Hello,

We build robot cells that take single plies of felt, foam, carpet and leather off a stack. We need a pneumatic V-type needle gripper: crossing needles come out through a flat contact face and hook the top ply. We expect to use 500 a year. It should be a middle-priced product.

It must carry 0.5 kg. Our loosest felt starts to tear at about 0.6 N per needle hole, and our toughest carpet takes 6 N per needle to pierce. Needles thicker than 1.5 mm leave marks. The operator sets the depth by hand, from nothing to at least 6 mm, in steps of 0.2 mm or finer. On release the points must go right behind the face. In or out should take no more than 0.1 s. A broken needle must be replaceable on its own.

The smallest pieces are 40 x 40 mm, and the face and points must land inside that. The robot presses down with up to 50 N.

While carrying, the gripper passes through a 150 mm gap; at the stack it has 180 mm. Width is limited to 36 mm, the contact face may lie 65 mm from the mounting face, and mass must stay under 350 g, all without air fittings. Limp cloth hangs about, so please avoid long projections.

It mounts on four M4 screws on a 20 x 20 mm square, or on a G1/8 sprung stem. Our adapter is 40 mm square, with 10 mm free behind the mounting plane around it. Air is 6 bar, at most 7, from one 5/2 valve through M5 fittings. Our own magnetic switches must be able to sense both end positions. The air is full of lint, at 5 to 50 °C.

Our workshop does general machining, sheet work, grinding and assembly. Casting, moulding, printing, heat treatment, coating and pneumatics come from the usual outside suppliers.

Regards

# The design

**How many needles, and how hard they must push**

At rest, 0.5 kg is 4.9 N. Eight needles would carry 0.61 N each, just over what the loosest felt stands. Ten carry 0.49 N, so I use five on each side.

Piercing carpet takes 5 x 6 = 30 N per side. I count on only 70% of the cylinder's force while it moves.

**An angle of 30 degrees**

A shallow needle hooks well but gains little depth. At 20 degrees a 15 mm stroke gives 5.1 mm, short of the 6 mm asked. At 45 degrees the needles lie closer to the direction of the load, and the ply slips off more easily. At 30 degrees the stroke gives 7.5 mm: 7.1 mm beyond the face, and 0.4 mm behind it when withdrawn. A 10 mm stroke would give only 5 mm.

**Two cylinders under the needles**

One upright cylinder with wedges would save a cylinder. But a body about 34.5 long, 7.5 of travel, 13 for the stem's hole and a 9 mm head add up to 64 mm. That leaves 1 mm for the wedges.

Two cylinders in line with their needles would load the rods straight. Each side then needs 16.5 of guide, 15 of stroke, 10 of needle socket, 6 of rod and 42 of cylinder along the slope. The gripper becomes about 160 mm long and misses the 150 mm gap at every depth setting.

So each cylinder lies under its needles, parallel to them. A carrier is screwed to the rod's end and folds back over the cylinder. Drawing the rod in drives the needles out. The price is the offset: the needles lie 15.3 and 20.3 mm above the rod, 17.3 on average. At 7 bar that makes 59 N x 17.3 mm = 1.0 N m if the needles stall.

**The cylinder's bore**

The rod side does the piercing. With 12 bore and a 6 rod, the pull at 6 bar is 0.6 x π/4 x (144 − 36) = 51 N. Seventy percent of that is 36 N, or 7.1 N a needle. A 10 bore with a 4 rod would give 5.5 N, too little.

I buy a double-acting compact cylinder with a magnet, M5 ports and a T-slot for switches. One type serves both sides, turned half round its axis, so all four ports face the front.

**Needles that also guide**

Two 5 mm guide rods beside a 25 mm cylinder, with 1 mm of clearance, would make the gripper 37 mm wide. Instead the needles run in 1.4 mm bores in the head and keep the carrier from turning. They share the side load with the cylinder's bush.

The needles are 1.2 mm hardened 420 stainless. Withdrawn, the longest free length is about 31 mm. Even with pinned ends it buckles only at π² x 200,000 x 0.102 / 31.3² = 205 N, against 12 N of load.

The ten needles run in lanes 2.3 mm apart, so crossing needles have 1.1 mm between them. The rows are off centre, so one carrier, turned round, fits both sides. Its nose is stepped by 8.7 mm, which lets one needle length serve both rows.

**One body for seats and guides**

The needles must run parallel to the rods, so the cylinder seats and guides are cut in one piece of 6061-T6. The waist between the cylinders is 4.85 mm thick and 25 wide. With 50 N on the edge of the face it sees 50 x 15.75 / 98 = 8 MPa.

A 6 mm sleeve centres each cylinder, and two M3 x 45 screws hold it. They sit on a diagonal, because the lower screws of the two sides would otherwise meet inside the web.

**Setting the depth**

The simplest stop is a screw through the carrier's end. At full stroke it would stand out 14.5 mm and snag cloth. I put the stop in a pocket under the arm: an M5 lead screw moves a dog through 14.5 mm, and its rubber bumper lands on the cylinder's end. Half a turn is 0.4 mm of stroke, or 0.2 mm of depth.

The pad is 8 x 4 mm, placed between the cylinder's cover and its screw holes. It bears 59 / 32 = 1.8 MPa. A hollow M8 x 1 lock screw jams the lead screw, and the setting key passes through it. The withdrawn position never changes, so at shallow settings the carriers stay further out while carrying.

With a bare head the gripper would be up to 160 mm long at zero depth, too long for the 150 mm gap. So a removable 4 mm plate moves the contact face out to 60 mm for depths up to 7.1 − 4 = 3.1 mm. Each stop setting then gives 4 mm less depth. Ten slots let the needles through on their slope, and two M2.5 x 6 screws hold the plate, their heads sunk 0.2 mm below the face. For greater depths the operator takes it off.

**Making 500 a year**

Body, plate, carriers and dogs are milled from aluminium and anodised; this volume doesn't pay for casting tools. The head's flanks stand square to the needles, so drills enter squarely. Lock screws are turned and broached from 303 stainless. Needles are cut from wire, hardened and ground. Bumpers are cut from NBR sheet. Clips are turned from acetal and slit.

**Air, assembly and service**

The only cables are those of the robot's own end switches. One tee joins the two outer ports, which drive the needles out, and another joins the inner ports. Throttles hold the speed to 300 mm/s.

1. Screw the plate to the head, as needles that are out would block it later. Glue the bumper to the dog and the hard washer into the carrier. Fit the dog, lead screw, lock screw and needles.
2. Set one cylinder on its sleeve and tighten its two screws to 1.2 N m with thread locker.
3. Slide its carrier on, points first. The needles find their guides through funnels and align the carrier.
4. Put a 0.8 mm feeler strip under the arm, hold the rod by its flats, and tighten the rod screw to 1.2 N m with thread locker. Then fit the other side in the same way.
5. With the air off and the slides clipped in their withdrawn position, set both stops to equal depth with a gauge through the carrier's end.

Two clips come loose in the box. Each is a pair of acetal sleeves, 6 mm inside, 10 outside and 10.5 long, with a 5.6 mm slit that snaps over the bare rod. When the carrier is drawn right out, 21.2 mm is free there between the cylinder's cover and the carrier's end. The cover lies 1 mm deep, so a single 21 mm sleeve wouldn't go in from the side. The first sleeve is slid against the cover, which leaves 10.7 mm for the second. One sleeve alone doesn't keep the points in. With both on, a clipped carrier can slip 0.2 mm and its points rise 0.1 mm, which leaves them behind the face. The clip passes 1.5 mm under the stop dog. Both clips come off before the air is turned on.

To change one needle, shut off the air, clip both carriers, take off the plate if it is fitted, and set that side's stop to full depth. Take off that side's clip, push the carrier in so that the points stand out, ease the needle's set screw and draw the needle out through the contact face with pliers, gripping the shank. The new one goes in tail first. Draw the carrier out, clip it again and set its stop back before the plate goes back on.

**Check against the brief**

- Payload 0.5 kg: 0.49 N a needle at rest if all ten share evenly. Uneven sharing and robot acceleration add to this: 0.6 N a hole allows only 10 x 0.6 / 0.5 − 9.8 = 2.2 m/s² upward. The robot's acceleration must be asked for, and if it is higher, more needles are needed; to be tested on the loosest felt.
- Piercing 6 N: 7.1 N at 6 bar by calculation; guide friction, also from the offset load, to be worked out and tested.
- Needle thickness: 1.2 mm of 1.5, met.
- Depth: from behind the face to 3.1 mm with the plate and to 7.1 mm without it, met. Steps of 0.2 mm are half a turn, met; repeatability on the rubber is to be tested.
- Points behind the face: 0.4 mm at the tip's centre and 0.3 at its upper edge, nominally, and 4 mm more with the plate. The bought cylinder's tolerances act on this directly: 0.6 mm along the slide uses it up. They must be had from the maker, and the needles shortened if need be; to be tested.
- Time: 15 / 300 = 0.05 s plus valve delay; to be tested.
- Single needle change: met while enough of the broken needle stands out of its socket to be gripped; removing a stub broken off flush is to be tested, and may need a push-out hole in the carrier.
- Landing area: head 31.5 x 32 mm of 40 x 40, with the points inside its outline, met.
- Pressing with 50 N: on a corner of the face, sideways bending and compression raise the 8 MPa at the waist to about 10, of 240 at yield, met.
- Length at the stack: 161 mm withdrawn, of 180, met.
- Length while carrying: 135 mm at full depth. Without the plate, settings shallower than about 2.8 mm would miss the 150 mm gap. With it the stroke is at least 8.8 mm, and the length at most 135 + 2 x 6.2 x cos 30° = 146 mm. At 3.1 mm, where the plate comes off, the length is 135 + 2 x 8 x cos 30° = 149 mm. Met by calculation; before release, to be tried at zero depth in the gap. The plate gives the operator one more part to fit. Empty, the gripper must return with its needles out, as 161 mm doesn't fit the gap.
- Width 32 mm of 36, and face height 56 mm, or 60 with the plate, of 65: met.
- Behind the mounting plane: the withdrawn carriers reach 6.1 mm of 10, well outside the adapter, met.
- Projections: no stop screw stands out, but the needle set screws are 1.6 mm proud; snagging to be tested; M3 x 3 screws would sink 0.4 mm.
- Mass: the pieces add up to about 320 g, of which the plate and its screws are 10. That is under 350 g; to be weighed.
- Mounting and air: four M4 on 20 x 20 mm, G1/8 and M5 ports as asked; cylinders for 10 bar against 7: met.
- Switches: the slot is there; fit, and telling the two ends apart at shallow settings, to be tested. Two switches share one 42 mm slot, so their type and length must be asked for.
- 5 to 50 °C and lint: to be tested. The aluminium outgrows the steel lead screw when warm, so the lock screw loses some grip; what its 1.5 N m leaves at 50 °C is to be worked out.
- Middle price: not costed; quotes for 500 a year are needed before release.

The main weak spot is the side load. The 1.0 N m is more than such cylinders are usually rated for, so this stays open: the maker must confirm the load, or a cylinder with a stronger rod bush must be found. Bush wear also needs an endurance run; a worn cylinder can be replaced. The rod joint is also tight. About 2 kN of preload on 14.7 mm² gives 136 MPa under the conical washer, and the moment can add 74 MPa, against 240 MPa of yield. The spread of the preload can use up the 30 MPa left; it must be worked out, and the washer and its seat widened if need be. The stop lands 8.5 mm off the rod and leaves 0.5 N m on rod and needles while gripping. The points are bare and the carriers close with about 60 N, so the gripper belongs behind the cell's guard. The guard doesn't help the operator's hands: with the air off, a key pressed into a carrier's end can slide the points out. So a clip holds each carrier withdrawn during mounting, setting and any change of the plate. Before release it must be tried with the key pressed in hard. Needles must be drawn and fitted with pliers. The clips are loose parts, so the model doesn't show them.

design.py (build123d, millimetres) builds the pieces and their assembly, and ends with product, the parts list, where each made piece names the folder of its shop programs. Its other words: bodies: what moves as one, the first standing still; joins: how the copies of a body hold; joints: a tree, each at 0 in the pose drawn; after: joints that move first; holds_by: the pair that keeps a setting, or hand, or load; stops: copies that meet at the end of a range; couples: gears, screws, belts and cables; order: each copy with the way it comes from, and how far; show: about six seconds of the product at work; stands: false if it is held, hung or bolted down; mounted: what a wall, door or bench holds; carries: the load of its use; yearly: how many are made in a year; spec: the ratings, loads, sizes and flows of such a product; drives: what moves each axis; tools: tool points with their payload.

FILE: design.py
"""Pneumatic V-type needle gripper: two air cylinders push ten crossing needles through a flat contact face."""

import math

from build123d import *


# Over all, with the needles out; the height is to the head's bare face
LENGTH, HEIGHT, WIDTH = 135, 56, 32
STROKE, LEAST_STROKE = 15, 0.5
ANGLE = 30  # of needles and rods to the contact face
SIN, COS, TAN = (f(math.radians(ANGLE)) for f in (math.sin, math.cos, math.tan))
BEVEL = 0.7  # round the front and back faces of foot, head and carriers
EDGE = 0.4  # along the body's shoulders and across the carriers' noses
LEAD_IN = 0.3  # at the mouths of holes and the ends of shafts
SPOT_L = 0.1  # a mouth that is spotted with a drill has this much of its full diameter

# Metric threads
M2_5, M3, M4, M5, M8 = 2.5, 3, 4, 5, 8
PITCH = {M2_5: 0.45, M3: 0.5, M4: 0.7, M5: 0.8, M8: 1}  # M8 has the fine pitch
CORE = {d: d - pitch for d, pitch in PITCH.items()}
M3_CLEAR, M3_COUNTERBORE = 3.4, 6

# Each slide has its own frame: Z runs outward along the rod from the middle of the seat, Y up toward the needles, X across.
SEAT_X, SEAT_Z = 9.3, 31.7

# Body
WEB_W = 25
SEAT_HALF = 13.75
FLANK = -5.6  # the head's flanks, along the slide
HEAD_L, HEAD_H = 31.5, 9
FOOT_L = 31
GUIDE_D = 1.4
FUNNEL_D, RELIEF_L = 2.4, 3  # a funnel leads each point into its guide, and is sunk this deep before the long lower ones
SHOULDER_EDGE_L = 3.3  # the shoulder's bevel runs out before the flank
MOUNT_SQUARE, MOUNT_THREAD, MOUNT_DRILL = 20, 8, 10.5  # four M4 for a 20 x 20 robot adapter
STEM_D, STEM_PITCH, STEM_CORE = 9.73, 0.907, 8.8  # G1/8 (ISO 228) for a sprung stem
STEM_THREAD, STEM_DRILL = 10, 13
SEAT_THREAD, SEAT_DRILL = 9, 10.5  # M3 for the cylinder screws

# Needles
NEEDLE_D = 1.2
NEEDLE_L = 48  # the tails lie in the carrier
POINT_L, TIP_D = 6, 0.2
TAIL_BEVEL = 0.5  # leads the tail into its socket
POINT_R = (POINT_L**2 + ((NEEDLE_D - TIP_D) / 2) ** 2) / (NEEDLE_D - TIP_D)  # the ogive runs into the shank without an edge
REACH = 7.1  # of the points beyond the head's bare face
LANE = 2.3  # from one needle to the next across the head, both banks counted
LOWER_ROW, UPPER_ROW = 15.3, 20.3  # above the rod
LOWER = [(k * LANE, LOWER_ROW) for k in (-4.5, -0.5, 3.5)]
UPPER = [(k * LANE, UPPER_ROW) for k in (-1.5, 2.5)]

# Compact air cylinder 12 x 15, bought
BLOCK, BLOCK_L, BLOCK_CORNER = 25, 42, 1.7
PORTS_Z = (4.5, 34.5)
PORT_THREAD, PORT_DRILL, PORT_MOUTH = 4.5, 4.7, 0.2  # M5 x 0.8 ports to ISO 16030
PASSAGE_D = 1.4
ROD_D, ROD_OUT, ROD_AF, ROD_FLAT_L = 6, 6, 5, 4.5
ROD_END = BLOCK_L + ROD_OUT
ROD_THREAD = 8  # M3 for the carrier
FIXING_SQUARE, FIXING_D, FIXING_SUNK, FIXING_THREAD = 15.5, 6.5, 3.5, 7  # four through holes, counterbored and tapped M4 at both ends
FIXINGS = [(x * FIXING_SQUARE / 2, y * FIXING_SQUARE / 2) for x in (1, -1) for y in (1, -1)]
CENTRING_D, CENTRING_L = 6, 2  # in the rear face
COVER_D, COVER_SUNK = 13, 1
SLOT_MOUTH_W, SLOT_W, SLOT_H, SLOT_DEPTH = 5.2, 6.4, 2.2, 4.5  # T-slot in the back face for the two end switches
BORE, BORE_Z, BORE_L, BORE_PLAY = 12, 3.5, 32, 0.06  # seals, bush and magnet are left undrawn
CUSHION_D, CUSHION_L = 10, 2  # on both faces of the piston

# A sleeve centres each cylinder on its seat, and two screws on a diagonal hold it
SLEEVE_BORE, SLEEVE_L, SLEEVE_PLAY = 4.2, 4, 0.02
SLEEVE_SEAT, SLEEVE_DRILL, REAM_SHORT = 2.2, 5.8, 0.5
SCREWS = [(x, y) for x, y in FIXINGS if x == y]
SCREW_L = 45

# Carrier
CARRIER_W, CARRIER_L = 30, 51.5
ARM_GAP, ARM_T, NOSE_T, LEG_T = 0.8, 11, 6, 6
ARM_UNDER = BLOCK / 2 + ARM_GAP
NOSE_TOP, ARM_TOP = ARM_UNDER + NOSE_T, ARM_UNDER + ARM_T
CARRIER_END = (LENGTH / 2 - SEAT_X - ARM_TOP * SIN) / COS
LEG_Z, NOSE_Z = CARRIER_END - LEG_T, CARRIER_END - CARRIER_L
ROW_STEP = (UPPER_ROW - LOWER_ROW) / TAN  # so that needles of one length serve both rows
STEP_Z = NOSE_Z + ROW_STEP
LEG_SHOULDER, LEG_R = 3.3, 3
TONGUE_W, TONGUE_END, TONGUE_ROOT_R = 15, -4.7, 3.5
BEVEL_SHORT, RUN_OUT_R = 4.8, 1.4  # the bevels under the arm run out before the leg
GAUGE_HOLE_D, GAUGE_HOLE_Y = 3.5, 7.8  # a depth gauge reads the stroke off the stop dog through the leg
CLAMP_BACK, SET_SCREW_L = 6, 5  # M3 set screws with flat points, behind the nose and the step; tightened to 0.4 N m
CLAMP_BED = 0.1  # the needle lies this deep in the flat floor of its clamp hole, which backs it under the screw
CLAMP_DRILL = NOSE_TOP - LOWER_ROW + NEEDLE_D / 2 - CLAMP_BED
CLAMP_THREAD = CLAMP_DRILL - 1.5 * PITCH[M3]  # cut with a bottoming tap, lead form E
SOCKET_D, SOCKET_MOUTH_D = 1.25, 1.9  # the mouth catches a new needle's tail 0.85 off its line

# Rod joint: the rod bears on a hard washer, and a conical washer under the screw's head keeps the preload
WASHER_BORE, WASHER_D, WASHER_T = 3.2, 6, 0.5
PILOT_D, PILOT_L = 6.2, ROD_END + WASHER_T - LEG_Z  # the rod floats in it until the screw is tight
ROD_SCREW_L, ROD_SCREW_SUNK = 8, 2.5
HEAD_D, LOW_HEAD_H, CONE_T = 5.5, 2, 0.45

# Stroke stop: a lead screw in a pocket under the arm sets a dog, whose bumper lands on the cylinder's end
STOP_TRAVEL = STROKE - LEAST_STROKE
BUMPER_W, BUMPER_H, BUMPER_T = 8, 4, 1
BUMPER_Y = COVER_D / 2  # its lower edge, as near to the rod as the cylinder's end is solid
DOG_W, DOG_L, DOG_PLAY = 10, 8.5, 0.15  # the pocket's floor keeps the dog from turning
FINGER_T, FINGER_ROOT_R = 2, 2
DOG_Z = BLOCK_L + BUMPER_T + FINGER_T  # its back, at full stroke
POCKET_W, POCKET_Z, POCKET_DEPTH, POCKET_R = 26.5, (DOG_Z - DOG_L - STOP_TRAVEL, DOG_Z), 9, 4.5
DOG_TOP = ARM_UNDER + POCKET_DEPTH - DOG_PLAY
STOP_Y, STOP_L, STOP_KEY = ARM_UNDER + 4.8, 30, 2.5
JOURNAL_D, JOURNAL_L = 5.1, 2.5  # the lead screw's ends lie in the pocket's wall and in the lock screw
STOP_Z = POCKET_Z[0] - JOURNAL_L + STOP_L  # its outer end

# The hollow lock screw, M8 x 1, takes the lead screw's thrust and jams it endwise; the smaller key passes through it
# It is tightened to 1.5 N m, so that it still jams when the carrier is warm
LOCK_L, LOCK_BEVEL = 6, 0.6
LOCK_KEY, KEY_PLAY = 3, 0.05

# Removable face plate for shallow depths, so that the carriers stay further in while carrying
PLATE_T = 4
PLATE_SLOT_W, PLATE_SLOT_L = 1.6, PLATE_T / TAN + NEEDLE_D / SIN + 2 * LEAD_IN  # the needles cross the plate on their slope
PLATE_SCREWS = [(11, -12.5), (-11, 12.5)]  # M2.5, clear of the needles; tightened to 0.4 N m
PLATE_SCREW_L, PLATE_SCREW_SUNK = 6, 2.7
PLATE_HEAD_D, PLATE_HEAD_H = 4.5, 2.5
PLATE_CLEAR, PLATE_COUNTERBORE = 2.9, 5
PLATE_THREAD, PLATE_DRILL = 5, 5.8  # in the head, cut with a bottoming tap


def on_slide(along, up):
    """x and z of a point in the right slide's frame."""
    return SEAT_X + along * COS + up * SIN, SEAT_Z - along * SIN + up * COS


def along_at(up, z):
    """How far along the slide a line at that distance from the rod reaches the height z."""
    return (SEAT_Z + up * COS - z) / SIN


def up_to(x, along, up, slope):
    """Where the line through a point of the slide, with that slope, reaches x."""
    x0, z0 = on_slide(along, up)
    return x, z0 + (x - x0) * slope


def both_sides(half):
    return [*half, *[(-x, z) for x, z in reversed(half)]]


RIGHT = Location(Plane(origin=(SEAT_X, 0, SEAT_Z), x_dir=(0, 1, 0), z_dir=(COS, 0, -SIN)))
LEFT = Rot(0, 0, 180) * RIGHT
SIDES = (RIGHT, LEFT)

WAIST, SHOULDER, NECK = on_slide(0, -SEAT_HALF), on_slide(0, SEAT_HALF), on_slide(FLANK, SEAT_HALF)
HEAD_Z = HEIGHT - HEAD_H
FOOT = [(FOOT_L / 2, 0), up_to(FOOT_L / 2, 0, -SEAT_HALF, -TAN), WAIST]
HEAD = [(NECK[0] + (HEAD_Z - NECK[1]) * TAN, HEAD_Z), up_to(HEAD_L / 2, FLANK, SEAT_HALF, 1 / TAN), (HEAD_L / 2, HEIGHT)]
OUTLINE = [*FOOT, SHOULDER, NECK, *HEAD[1:]]
MOUNTS = [(x * MOUNT_SQUARE / 2, y * MOUNT_SQUARE / 2) for x, y in ((1, 1), (-1, 1), (-1, -1), (1, -1))]

TAIL_Z = {row: along_at(row, HEIGHT + REACH) + NEEDLE_L for row in (LOWER_ROW, UPPER_ROW)}
SOCKET_L = TAIL_Z[LOWER_ROW] - NOSE_Z - ((SOCKET_D - NEEDLE_D) / 2 + TAIL_BEVEL) * math.tan(math.radians(31))  # the tail stands in the drill's point
ROWS = ((LOWER, NOSE_Z, NOSE_TOP), (UPPER, STEP_Z, ARM_TOP))  # needles, the face they enter, the face of their set screws


def hole(*steps, mouth=0):
    """The room of a hole that runs down from z = 0. A step is (diameter, depth, angle of its floor); mouth is a 45 degree lead-in."""
    radii = [step[0] / 2 for step in steps] + [0]
    section = [(0, 0), (radii[0] + mouth, 0)] + [(radii[0], -mouth)] * bool(mouth)
    for (_, depth, angle), r, inner in zip(steps, radii, radii[1:]):
        section += [(r, -depth), (inner, -depth - (r - inner) * math.tan(math.radians(90 - angle / 2)))]
    with BuildPart() as room:
        with BuildSketch(Plane.XZ):
            Polygon(*reversed(section), align=None)
        revolve(axis=Axis.Z)
    return room.part


def tapped(d, thread, drill, angle=140):
    return (d, thread, 180), (CORE[d], drill, angle)


def from_below(x, y, z=0):
    return Location((x, y, z), (180, 0, 0))


def make_body():
    mount = hole(*tapped(M4, MOUNT_THREAD, MOUNT_DRILL), mouth=LEAD_IN)
    stem = hole((STEM_D, STEM_THREAD, 180), (STEM_CORE, STEM_DRILL, 140), mouth=LEAD_IN)
    centring = hole((CENTRING_D, SLEEVE_SEAT, 180), (SLEEVE_DRILL, SLEEVE_SEAT + REAM_SHORT, 180), mouth=LEAD_IN)
    fixing = hole(*tapped(M3, SEAT_THREAD, SEAT_DRILL, 118), mouth=LEAD_IN)
    plate_fixing = hole(*tapped(M2_5, PLATE_THREAD, PLATE_DRILL, 118), mouth=LEAD_IN)
    lower_guide, upper_guide = (hole((FUNNEL_D, sunk, 118), (GUIDE_D, NEEDLE_L / 2, 118)) for sunk in (RELIEF_L, SPOT_L))
    with BuildPart() as body:
        with BuildSketch(Plane.XZ):
            Polygon(*both_sides(OUTLINE), align=None)
        extrude(amount=WEB_W / 2, both=True)
        with BuildSketch(Plane.XZ):  # foot and head stand proud of the web
            Polygon(*both_sides(FOOT), align=None)
            Polygon(*both_sides(HEAD), align=None)
        extrude(amount=WIDTH / 2, both=True)
        by_y = body.edges().group_by(Axis.Y)
        chamfer(by_y[0] + by_y[-1], BEVEL)
        with BuildSketch(*[Plane(side) for side in SIDES]):  # bevels on the shoulders
            with Locations((WEB_W / 2, SEAT_HALF), (-WEB_W / 2, SEAT_HALF)):
                RegularPolygon(EDGE, 4)
        extrude(amount=-SHOULDER_EDGE_L, mode=Mode.SUBTRACT)
        with Locations(*[from_below(x, y) for x, y in MOUNTS]):
            add(mount, mode=Mode.SUBTRACT)
        with Locations(from_below(0, 0)):
            add(stem, mode=Mode.SUBTRACT)
        with Locations(*[(x, y, HEIGHT) for x, y in PLATE_SCREWS]):
            add(plate_fixing, mode=Mode.SUBTRACT)
        with Locations(*SIDES):
            add(centring, mode=Mode.SUBTRACT)
            with Locations(*SCREWS):
                add(fixing, mode=Mode.SUBTRACT)
            with Locations(*[(x, y, FLANK) for x, y in LOWER]):
                add(lower_guide, mode=Mode.SUBTRACT)
            with Locations(*[(x, y, FLANK) for x, y in UPPER]):
                add(upper_guide, mode=Mode.SUBTRACT)
    return body.part


def make_face_plate():
    """It lies on z = 0."""
    fixing = hole((PLATE_COUNTERBORE, PLATE_SCREW_SUNK, 180), (PLATE_CLEAR, PLATE_T, 180))
    slots = [(on_slide(along_at(row, HEIGHT + PLATE_T / 2), row)[0], lane) for lane, row in LOWER + UPPER]
    with BuildPart() as plate:
        Box(HEAD_L, WIDTH, PLATE_T, align=(Align.CENTER, Align.CENTER, Align.MIN))
        chamfer(plate.edges(), EDGE)
        with BuildSketch():
            with Locations(*slots, *[(-x, -y) for x, y in slots]):
                SlotOverall(PLATE_SLOT_L, PLATE_SLOT_W)
        extrude(amount=PLATE_T, mode=Mode.SUBTRACT)
        with Locations(*[(x, y, PLATE_T) for x, y in PLATE_SCREWS]):
            add(fixing, mode=Mode.SUBTRACT)
    return plate.part


def make_carrier():
    socket = hole((SOCKET_MOUTH_D, SPOT_L, 118), (SOCKET_D, SOCKET_L, 118))
    clamp = hole(*tapped(M3, CLAMP_THREAD, CLAMP_DRILL, 180), mouth=LEAD_IN)
    rod_screw = hole((M3_COUNTERBORE, ROD_SCREW_SUNK, 180), (M3_CLEAR, LEG_T, 180), mouth=LEAD_IN)
    pilot = hole((PILOT_D, PILOT_L, 180), mouth=LEAD_IN)
    gauge_hole = hole((GAUGE_HOLE_D, LEG_T, 180), mouth=LEAD_IN)
    lock_thread = hole((M8, CARRIER_END - POCKET_Z[1], 180), mouth=LEAD_IN)
    journal = hole((JOURNAL_D + 2 * LEAD_IN, SPOT_L, 118), (JOURNAL_D, JOURNAL_L, 180))
    half = CARRIER_W / 2
    with BuildPart() as carrier:
        with BuildSketch(Plane.XY.offset(NOSE_Z)) as end:  # the leg, with its tongue round the rod
            Polygon(*both_sides([(TONGUE_W / 2, TONGUE_END), (TONGUE_W / 2, LEG_SHOULDER), (half, LEG_SHOULDER), (half, ARM_TOP)]), align=None)
            fillet(end.vertices().group_by(Axis.Y)[1].sort_by(Axis.X)[1:3], TONGUE_ROOT_R)
            fillet(end.vertices().group_by(Axis.Y)[0] + end.vertices().group_by(Axis.Y)[-2].sort_by(Axis.X)[::3], LEG_R)
        extrude(amount=CARRIER_L)
        with Locations((0, ARM_UNDER, LEG_Z)):  # room for the cylinder
            Box(CARRIER_W, ARM_UNDER - TONGUE_END, CARRIER_L, align=(Align.CENTER, Align.MAX, Align.MAX), mode=Mode.SUBTRACT)
        with Locations((0, NOSE_TOP, STEP_Z)):  # the nose's step
            Box(CARRIER_W, ARM_TOP - NOSE_TOP, ROW_STEP, align=(Align.CENTER, Align.MIN, Align.MAX), mode=Mode.SUBTRACT)
        flanks = [e for e in carrier.edges() if abs(e.center().X) > half - 0.01 and e.center().Y > ARM_UNDER + 1]
        heel = [e for e in carrier.edges().group_by(Axis.Z)[-1] if e.center().Y < ARM_UNDER]
        chamfer(flanks + heel, BEVEL)
        with BuildSketch(Plane.XY.offset(NOSE_Z)):
            with Locations((half, ARM_UNDER), (-half, ARM_UNDER)):
                RegularPolygon(BEVEL, 4)
        extrude(amount=LEG_Z - BEVEL_SHORT - NOSE_Z, mode=Mode.SUBTRACT)
        with Locations(*[Location((side * (half + RUN_OUT_R - BEVEL), ARM_UNDER, LEG_Z - BEVEL_SHORT), (-90, 0, 0)) for side in (1, -1)]):
            Cone(2 * RUN_OUT_R, 0, 2 * RUN_OUT_R, mode=Mode.SUBTRACT)
        with BuildSketch(Plane.YZ):  # bevels across the nose and the step
            with Locations(*[(top, face) for _, face, top in ROWS]):
                RegularPolygon(EDGE, 4)
        extrude(amount=half, both=True, mode=Mode.SUBTRACT)
        with BuildSketch(Plane.XZ.offset(-ARM_UNDER)):
            with Locations((0, sum(POCKET_Z) / 2)):
                RectangleRounded(POCKET_W, POCKET_Z[1] - POCKET_Z[0], POCKET_R)
        extrude(amount=-POCKET_DEPTH, mode=Mode.SUBTRACT)
        with Locations((0, 0, CARRIER_END)):
            add(rod_screw, mode=Mode.SUBTRACT)
        with Locations((0, GAUGE_HOLE_Y, CARRIER_END)):
            add(gauge_hole, mode=Mode.SUBTRACT)
        with Locations((0, STOP_Y, CARRIER_END)):
            add(lock_thread, mode=Mode.SUBTRACT)
        with Locations((0, STOP_Y, POCKET_Z[0])):
            add(journal, mode=Mode.SUBTRACT)
        with Locations(from_below(0, 0, LEG_Z)):
            add(pilot, mode=Mode.SUBTRACT)
        for row, face, top in ROWS:
            with Locations(*[from_below(x, y, face) for x, y in row]):
                add(socket, mode=Mode.SUBTRACT)
            with Locations(*[Location((x, top, face + CLAMP_BACK), (-90, 0, 0)) for x, _ in row]):
                add(clamp, mode=Mode.SUBTRACT)
    return carrier.part


def make_needle():
    """The tail stands on z = 0."""
    with BuildPart() as needle:
        with BuildSketch(Plane.XZ):
            with BuildLine():
                shank = Polyline((TIP_D / 2, NEEDLE_L), (0, NEEDLE_L), (0, 0), (NEEDLE_D / 2 - TAIL_BEVEL, 0), (NEEDLE_D / 2, TAIL_BEVEL), (NEEDLE_D / 2, NEEDLE_L - POINT_L))
                RadiusArc(shank @ 1, shank @ 0, -POINT_R)
            make_face()
        revolve(axis=Axis.Z)
    return needle.part


def make_stop_dog():
    """Its back lies on z = 0, the rod's axis at y = 0."""
    thread = hole((M5, DOG_L, 180), mouth=LEAD_IN)
    with BuildPart() as dog:
        with BuildSketch():
            Polygon(*both_sides([(BUMPER_W / 2, BUMPER_Y), (DOG_W / 2, ARM_UNDER), (DOG_W / 2, DOG_TOP)]), align=None)
        extrude(amount=-DOG_L)
        with BuildSketch(Plane.YZ) as room:  # for the cylinder, under the nut and before the finger
            with Locations((ARM_UNDER, -FINGER_T)):
                Rectangle(ARM_UNDER, DOG_L, align=Align.MAX)
            fillet(room.vertices().group_by(Axis.X)[-1].sort_by(Axis.Y)[-1], FINGER_ROOT_R)
        extrude(amount=DOG_W, both=True, mode=Mode.SUBTRACT)
        with Locations((0, STOP_Y), from_below(0, STOP_Y, -DOG_L)):
            add(thread, mode=Mode.SUBTRACT)
    return dog.part


def make_bumper():
    with BuildPart() as bumper:
        Box(BUMPER_W, BUMPER_H, BUMPER_T, align=(Align.CENTER, Align.MIN, Align.MIN))
    return bumper.part


def make_lock_screw():
    """Its inner end lies on z = 0."""
    journal = hole((JOURNAL_D, JOURNAL_L, 180), mouth=LEAD_IN)
    with BuildPart() as screw:
        Cylinder(M8 / 2, LOCK_L, align=(Align.CENTER, Align.CENTER, Align.MIN))
        chamfer(screw.edges().filter_by(GeomType.CIRCLE), LOCK_BEVEL)
        with Locations(from_below(0, 0)):
            add(journal, mode=Mode.SUBTRACT)
        with BuildSketch():
            RegularPolygon((LOCK_KEY + KEY_PLAY) / 2, 6, major_radius=False)
        extrude(amount=LOCK_L, mode=Mode.SUBTRACT)
    return screw.part


# Bought parts


def make_cylinder_block():
    """The rear face lies on z = 0, the ports look to -x."""
    port = hole(*tapped(M5, PORT_THREAD, PORT_DRILL, 180), (PASSAGE_D, BLOCK / 2, 180), mouth=PORT_MOUTH)
    fixing = hole((FIXING_D, FIXING_SUNK, 180), (M4, FIXING_SUNK + FIXING_THREAD, 180), (M3_CLEAR, BLOCK_L, 180))
    cover = hole((COVER_D, COVER_SUNK, 180), (ROD_D + BORE_PLAY, BLOCK_L / 2, 180))
    centring = hole((CENTRING_D, CENTRING_L, 180), mouth=LEAD_IN)
    with BuildPart() as block:
        with BuildSketch() as profile:
            Rectangle(BLOCK, BLOCK)
            chamfer(profile.vertices(), BLOCK_CORNER)
        extrude(amount=BLOCK_L)
        chamfer(block.edges().filter_by(Plane.XY), LEAD_IN)
        with BuildSketch():
            with Locations((BLOCK / 2 - SLOT_DEPTH, 0)):
                Rectangle(SLOT_DEPTH, SLOT_MOUTH_W, align=(Align.MIN, Align.CENTER))
                Rectangle(SLOT_H, SLOT_W, align=(Align.MIN, Align.CENTER))
        extrude(amount=BLOCK_L, mode=Mode.SUBTRACT)
        with Locations((0, 0, BORE_Z)):
            Cylinder(BORE / 2, BORE_L, align=(Align.CENTER, Align.CENTER, Align.MIN), mode=Mode.SUBTRACT)
        with Locations((0, 0, BLOCK_L)):
            add(cover, mode=Mode.SUBTRACT)
        with Locations(from_below(0, 0)):
            add(centring, mode=Mode.SUBTRACT)
        with Locations(*[(x, y, BLOCK_L) for x, y in FIXINGS], *[from_below(x, y) for x, y in FIXINGS]):
            add(fixing, mode=Mode.SUBTRACT)
        with Locations(*[Location((-BLOCK / 2, 0, z), (0, -90, 0)) for z in PORTS_Z]):
            add(port, mode=Mode.SUBTRACT)
    return block.part


def make_piston_rod():
    """With its piston, drawn in; z is that of the block."""
    piston_l = BORE_L - STROKE
    thread = hole((M3, ROD_THREAD, 180), mouth=LEAD_IN)
    with BuildPart() as rod:
        with BuildSketch(Plane.XZ) as section:
            with Locations((0, BORE_Z)):
                Rectangle(ROD_D / 2, ROD_END - BORE_Z, align=Align.MIN)
                Rectangle(CUSHION_D / 2, piston_l, align=Align.MIN)
            with Locations((0, BORE_Z + CUSHION_L)):
                Rectangle((BORE - BORE_PLAY) / 2, piston_l - 2 * CUSHION_L, align=Align.MIN)
            chamfer(section.vertices().group_by(Axis.Y)[-1].sort_by(Axis.X)[-1], LEAD_IN)
        revolve(axis=Axis.Z)
        with Locations((0, 0, ROD_END)):
            add(thread, mode=Mode.SUBTRACT)
            with GridLocations(ROD_AF + ROD_D, 0, 2, 1):  # spanner flats
                Box(ROD_D, ROD_D, 2 * ROD_FLAT_L, mode=Mode.SUBTRACT)
    return rod.part


def make_centring_sleeve():
    with BuildPart() as sleeve:
        Cylinder((CENTRING_D - SLEEVE_PLAY) / 2, SLEEVE_L, align=(Align.CENTER, Align.CENTER, Align.MIN))
        chamfer(sleeve.edges().filter_by(GeomType.CIRCLE), 0.1)
        Hole(SLEEVE_BORE / 2)
    return sleeve.part


def make_washer(d, thickness):
    with BuildPart() as washer:
        Cylinder(d / 2, thickness, align=(Align.CENTER, Align.CENTER, Align.MIN))
        Hole(WASHER_BORE / 2)
    return washer.part


def make_socket_screw(length, head_h=3, key=2.5, d=M3, head_d=HEAD_D):
    """The head bears on z = 0."""
    with BuildPart() as screw:
        Cylinder(head_d / 2, head_h, align=(Align.CENTER, Align.CENTER, Align.MIN))
        Cylinder(d / 2, length, align=(Align.CENTER, Align.CENTER, Align.MAX))
        by_z = screw.edges().filter_by(GeomType.CIRCLE).sort_by(Axis.Z)
        chamfer([by_z[0], by_z[-1]], LEAD_IN)
        with BuildSketch(Plane.XY.offset(head_h)):
            RegularPolygon(key / 2, 6, major_radius=False)
        extrude(amount=-0.65 * key, mode=Mode.SUBTRACT)
    return screw.part


def make_set_screw(d=M3, length=SET_SCREW_L, key=1.5):
    """ISO 4026; the top face lies on z = 0."""
    with BuildPart() as screw:
        Cylinder(d / 2, length, align=(Align.CENTER, Align.CENTER, Align.MAX))
        chamfer(screw.edges().filter_by(GeomType.CIRCLE), 0.7 * PITCH[d])
        with BuildSketch():
            RegularPolygon(key / 2, 6, major_radius=False)
        extrude(amount=-(key + 0.5), mode=Mode.SUBTRACT)
    return screw.part


def at(z, x=0, y=0):
    """The same place on both slides, the right one first."""
    return [side * Pos(x, y, z) for side in SIDES]


if __name__ == "__main__":
    body, carrier, needle = make_body(), make_carrier(), make_needle()
    dog, bumper, lock_screw = make_stop_dog(), make_bumper(), make_lock_screw()
    face_plate, plate_screw = make_face_plate(), make_socket_screw(PLATE_SCREW_L, PLATE_HEAD_H, key=2, d=M2_5, head_d=PLATE_HEAD_D)
    block, rod, sleeve = make_cylinder_block(), make_piston_rod(), make_centring_sleeve()
    cylinder_screw, rod_screw = make_socket_screw(SCREW_L), make_socket_screw(ROD_SCREW_L, LOW_HEAD_H, key=2)
    rod_washer, conical_washer = make_washer(WASHER_D, WASHER_T), make_washer(HEAD_D, CONE_T)
    set_screw, stop_screw = make_set_screw(), make_set_screw(M5, STOP_L, STOP_KEY)
    # Five needles a side, one to each set screw
    needles = [side * from_below(x, y, TAIL_Z[y]) for side in SIDES for x, y in LOWER + UPPER]
    clamps = [side * Location((x, y + NEEDLE_D / 2 + SET_SCREW_L, face + CLAMP_BACK), (-90, 0, 0)) for side in SIDES for row, face, _ in ROWS for x, y in row]
    assembly = Compound(children=[
        Location() * body,  # Body-1
        Pos(0, 0, HEIGHT) * face_plate,  # Face plate-1
        *[Pos(x, y, HEIGHT + PLATE_T - PLATE_SCREW_SUNK) * plate_screw for x, y in PLATE_SCREWS],  # Plate screw
        RIGHT * block,  # Cylinder block-1
        LEFT * Rot(0, 0, 180) * block,  # Cylinder block-2
        RIGHT * Rot(0, 0, 90) * rod,  # Piston rod-1
        LEFT * rod,  # Piston rod-2
        *[place * sleeve for place in at(-SLEEVE_SEAT)],  # Centring sleeve
        *[side * Pos(x, y, BLOCK_L - FIXING_SUNK) * cylinder_screw for side in SIDES for x, y in SCREWS],  # Cylinder screw
        *[side * carrier for side in SIDES],  # Needle carrier
        *[place * rod_washer for place in at(ROD_END)],  # Rod washer
        *[place * conical_washer for place in at(CARRIER_END - ROD_SCREW_SUNK)],  # Conical washer
        *[place * rod_screw for place in at(CARRIER_END - ROD_SCREW_SUNK + CONE_T)],  # Rod screw
        *[place * dog for place in at(DOG_Z)],  # Stop dog
        *[place * bumper for place in at(BLOCK_L, y=BUMPER_Y)],  # Bumper
        *[place * stop_screw for place in at(STOP_Z, y=STOP_Y)],  # Stop screw
        *[place * lock_screw for place in at(STOP_Z - JOURNAL_L, y=STOP_Y)],  # Lock screw
        *[place * needle for place in needles],  # Needle
        *[place * set_screw for place in clamps],  # Set screw
    ])


def point(side, x, y, z):
    return list((side * Pos(x, y, z)).position)


def way(side, x, y, z):
    return list(Vector(point(side, x, y, z)) - side.position)


def bank(piece, n, count=len(LOWER + UPPER)):
    """The copies of a piece on slide n."""
    return [f"{piece}-{(n - 1) * count + k + 1}" for k in range(count)]


def thread(male, d, z0, z1, x=0, y=0):
    return {"male": male, "d": d, "pitch": PITCH[d], "from": [x, y, z0], "to": [x, y, z1]}


def put(copies, comes_from, travel):
    return {"put": copies if isinstance(copies, list) else [copies], "from": comes_from, "travel": travel}


def air_ways(name, side, port_side):
    """From each port of a cylinder into its chamber, with the piston half way."""
    chambers = (BORE_Z + STROKE / 4, BORE_Z + BORE_L - STROKE / 4)
    return [{"of": "air", "bar": WORK_BAR, "in": point(side, port_side * (BLOCK / 2 - 1), 0, port), "out": point(side, 0, (ROD_D + BORE) / 4, chamber),
             "open": {f"{name} slide": STROKE / 2}} for port, chamber in zip(PORTS_Z, chambers)]


def build_slide(n, name, side):
    """The steps that set one cylinder on its seat and fit its carrier, which goes on points first, so that the needles clock it."""
    out, back, up, down = way(side, 0, 0, 1), way(side, 0, 0, -1), way(side, 0, 1, 0), way(side, 0, -1, 0)
    return [
        {"group": f"{name} dog", "steps": [{"put": [f"Stop dog-{n}"]}, put(f"Bumper-{n}", back, 10)]},
        {"group": f"{name} carrier", "steps": [
            {"put": [f"Needle carrier-{n}"]}, put(f"Rod washer-{n}", back, 50), put(f"@{name} dog", down, 30), put(f"Stop screw-{n}", out, 36),
            put(f"Lock screw-{n}", out, 10), put(bank("Needle", n), back, 22), put(bank("Set screw", n), up, 10)]},
        {"group": f"{name} rod screw", "steps": [{"put": [f"Rod screw-{n}"]}, put(f"Conical washer-{n}", back, 10)]},
        put(f"Centring sleeve-{n}", out, 8),
        put([f"Cylinder block-{n}", f"Piston rod-{n}"], out, 25),
        put(bank("Cylinder screw", n, len(SCREWS)), out, 55),
        put(f"@{name} carrier", out, 90),
        put(f"@{name} rod screw", out, 15),
    ]


SLIDES = [(1, "right", RIGHT), (2, "left", LEFT)]
WORK_BAR, MOST_BAR, MOVING_SHARE = 6, 7, 0.7
PULL = math.pi / 4 * (BORE**2 - ROD_D**2) / 10  # newtons a bar: the rod side drives the needles out
PAYLOAD_KG = 0.5
ALUMINIUM = "aluminium 6061-T6"
CYLINDER = f"compact air cylinder {BORE} x {STROKE}, double-acting, {BLOCK} square, with magnet and cushions, inside thread M3, M5 ports, 10 bar"
CYLINDER_THREADS = [
    *[thread(False, M4, z, z + inward * FIXING_THREAD, x, y) for z, inward in ((FIXING_SUNK, 1), (BLOCK_L - FIXING_SUNK, -1)) for x, y in FIXINGS],
    *[{"male": False, "d": M5, "pitch": PITCH[M5], "from": [-BLOCK / 2, 0, z], "to": [PORT_THREAD - BLOCK / 2, 0, z]} for z in PORTS_Z],
]

# Supply: filtered air at 3 to 7 bar from one 5/2 valve on the robot; the cylinders come greased for life.
# The two outer ports drive the needles out, the two inner ports withdraw them. Meter-out throttles at the ports hold the slides to their speed.
# There is no electric part, and the hoses end at the ports; the cylinders' slots take the robot's own end switches.
# The points are bare and the carriers close on the blocks with 60 N, so it works behind the cell's guard and is set with the air off.
# Meanwhile two loose acetal clips on the rods, each of two sleeves 6 x 10 x 10.5, hold the carriers withdrawn; they come in the box.
product = {
    "name": "Pneumatic V-type needle gripper",
    "yearly": 500,
    "pieces": {
        "Body": {"folder": "body", "material": ALUMINIUM, "finish": "anodised aluminium"},
        "Face plate": {"folder": "face_plate", "material": ALUMINIUM, "finish": "anodised aluminium"},
        "Needle carrier": {"folder": "carrier", "material": ALUMINIUM, "finish": "anodised aluminium"},
        "Needle": {"folder": "needle", "material": "stainless steel 420", "finish": "stainless steel"},
        "Stop dog": {"folder": "stop_dog", "material": ALUMINIUM, "finish": "anodised aluminium"},
        "Bumper": {"folder": "bumper", "material": "rubber NBR", "finish": "black rubber"},
        "Lock screw": {"folder": "lock_screw", "material": "stainless steel 303", "finish": "stainless steel", "threads": [thread(True, M8, 0, LOCK_L)]},
        "Cylinder block": {"bought": CYLINDER, "material": "aluminium", "finish": "anodised aluminium", "grams": 47, "threads": CYLINDER_THREADS},
        "Piston rod": {"bought": CYLINDER, "material": "stainless steel", "finish": "stainless steel", "grams": 9, "threads": [thread(False, M3, ROD_END, ROD_END - ROD_THREAD)]},
        "Centring sleeve": {"bought": f"centring sleeve (hollow dowel) {CENTRING_D} x {SLEEVE_BORE} x {SLEEVE_L}, ground steel", "material": "steel", "finish": "steel", "grams": 0.44},
        "Cylinder screw": {"bought": f"ISO4762 M3x{SCREW_L}", "finish": "blackened steel"},
        "Rod screw": {"bought": f"low head socket screw DIN 7984 M3 x {ROD_SCREW_L}, class 10.9, socket 2", "material": "steel", "finish": "blackened steel", "grams": 0.75,
                      "threads": [thread(True, M3, 0, -ROD_SCREW_L)]},
        "Rod washer": {"bought": f"hardened washer ISO 7092 M3, {WASHER_BORE} x {WASHER_D} x {WASHER_T}, 300 HV", "material": "steel", "finish": "zinc steel", "grams": 0.08},
        "Conical washer": {"bought": f"ribbed conical safety washer M3, {WASHER_BORE} x {HEAD_D} x {CONE_T}, 0.7 high when free", "material": "spring steel",
                           "finish": "blackened spring steel", "grams": 0.05},
        "Set screw": {"bought": f"ISO4026 M3x{SET_SCREW_L}", "finish": "blackened steel"},
        "Stop screw": {"bought": f"ISO4026 M5x{STOP_L}", "finish": "blackened steel"},
        "Plate screw": {"bought": f"socket head screw ISO 4762 M2.5 x {PLATE_SCREW_L}, A2-70, socket 2", "material": "stainless steel", "finish": "stainless steel", "grams": 0.5,
                        "threads": [thread(True, M2_5, 0, -PLATE_SCREW_L)]},
    },
    "bodies": {
        "frame": ["Body-1"],
        **{f"{name} needles": [*[f"{piece}-{n}" for piece in ("Needle carrier", "Piston rod", "Rod washer", "Conical washer", "Rod screw", "Lock screw")],
                               *bank("Needle", n), *bank("Set screw", n)] for n, name, _ in SLIDES},
        **{f"{name} stop screw": [f"Stop screw-{n}"] for n, name, _ in SLIDES},
        **{f"{name} stop dog": [f"Stop dog-{n}", f"Bumper-{n}"] for n, name, _ in SLIDES},
    },
    "joins": [
        *[[f"Rod washer-{n}", f"Needle carrier-{n}", "glue"] for n, _, _ in SLIDES],
        *[[f"Bumper-{n}", f"Stop dog-{n}", "glue"] for n, _, _ in SLIDES],
    ],
    "joints": [
        *[{"name": f"{name} slide", "type": "slide", "on": "frame", "moves": f"{name} needles", "at": point(side, 0, 0, BORE_Z + BORE_L), "axis": way(side, 0, 0, 1),
           "range": [0, STROKE]} for n, name, side in SLIDES],
        # The lock screw is eased before a stop is turned, and tightened after; it has no joint of its own
        *[{"name": f"{name} stroke stop", "type": "hinge", "on": f"{name} needles", "moves": f"{name} stop screw", "at": point(side, 0, STOP_Y, STOP_Z), "axis": way(side, 0, 0, 1),
           "range": [0, STOP_TRAVEL / PITCH[M5] * 360], "after": {f"{name} slide": STROKE}, "holds_by": [f"Lock screw-{n}", f"Stop screw-{n}"]} for n, name, side in SLIDES],
        *[{"name": f"{name} dog", "type": "slide", "on": f"{name} needles", "moves": f"{name} stop dog", "at": point(side, 0, STOP_Y, DOG_Z), "axis": way(side, 0, 0, -1),
           "range": [0, STOP_TRAVEL]} for _, name, side in SLIDES],
    ],
    "couples": [{"follows": f"{name} dog", "drive": f"{name} stroke stop", "ratio": PITCH[M5] / 360, "between": [f"Stop dog-{n}", f"Stop screw-{n}"]} for n, name, _ in SLIDES],
    "stops": [  # the bumper ends the needles' way out at every setting; the withdrawn position stays the same
        *[{"joint": f"{name} slide", "at": 0, "between": [f"Bumper-{n}", f"Cylinder block-{n}"]} for n, name, _ in SLIDES],
        *[{"joint": f"{name} slide", "at": STROKE, "between": [f"Piston rod-{n}", f"Cylinder block-{n}"]} for n, name, _ in SLIDES],
        *[{"joint": f"{name} dog", "at": end, "between": [f"Stop dog-{n}", f"Needle carrier-{n}"]} for n, name, _ in SLIDES for end in (0, STOP_TRAVEL)],
    ],
    "drives": [{"joint": f"{name} slide", "by": [f"Cylinder block-{n}", f"Piston rod-{n}"], "rated": round(MOVING_SHARE * WORK_BAR * PULL), "peak": round(MOST_BAR * PULL), "speed": 300}
               for n, name, _ in SLIDES],
    "tools": [{"on": bank("Needle", n)[1], "at": point(side, *LOWER[1], along_at(LOWER_ROW, HEIGHT + (PLATE_T + REACH) / 2)), "payload_kg": PAYLOAD_KG / 2} for n, _, side in SLIDES],
    # While a rod screw is tightened, a spanner holds the rod, and a 0.8 feeler strip under the arm keeps the torque off the needles
    # The face plate goes on before the needles, which would block it when they are out
    "order": [{"put": ["Body-1"]}, put("Face plate-1", [0, 0, 1], 15), put(bank("Plate screw", 1, len(PLATE_SCREWS)), [0, 0, 1], 15),
              *[step for slide in SLIDES for step in build_slide(*slide)]],
    "show": [{"move": {"right slide": to, "left slide": to}, "seconds": seconds} for to, seconds in ((STROKE, 1.2), (STROKE, 0.5), (0, 0.8), (0, 1), (STROKE, 0.8), (STROKE, 0.5), (0, 1.2))],
    "carries": [{"on": bank("Needle", 1) + bank("Needle", 2), "newtons": round(9.81 * PAYLOAD_KG), "way": [0, 0, 1]}],  # at work the needles point down
    "stands": False,
    "mounted": ["Body-1"],  # on a stem, or an adapter up to 70 long: the withdrawn carriers reach 6 past the sole
    "spec": {
        "size": [LENGTH, WIDTH, HEIGHT + REACH],
        "grams": 320,
        "mates": [["Body-1", "G1/8"], ["Body-1", f"holes {MOUNT_SQUARE}"], ["Cylinder block-1", "M5"], ["Cylinder block-2", "M5"]],
        "loads": [*[{"in": f"Cylinder block-{n}", "bar": MOST_BAR} for n in (1, 2)], *[{"joint": f"{name} slide", "newtons": round(MOST_BAR * PULL)} for _, name, _ in SLIDES]],
        "flows": air_ways("right", RIGHT, -1) + air_ways("left", LEFT, 1),
    },
}
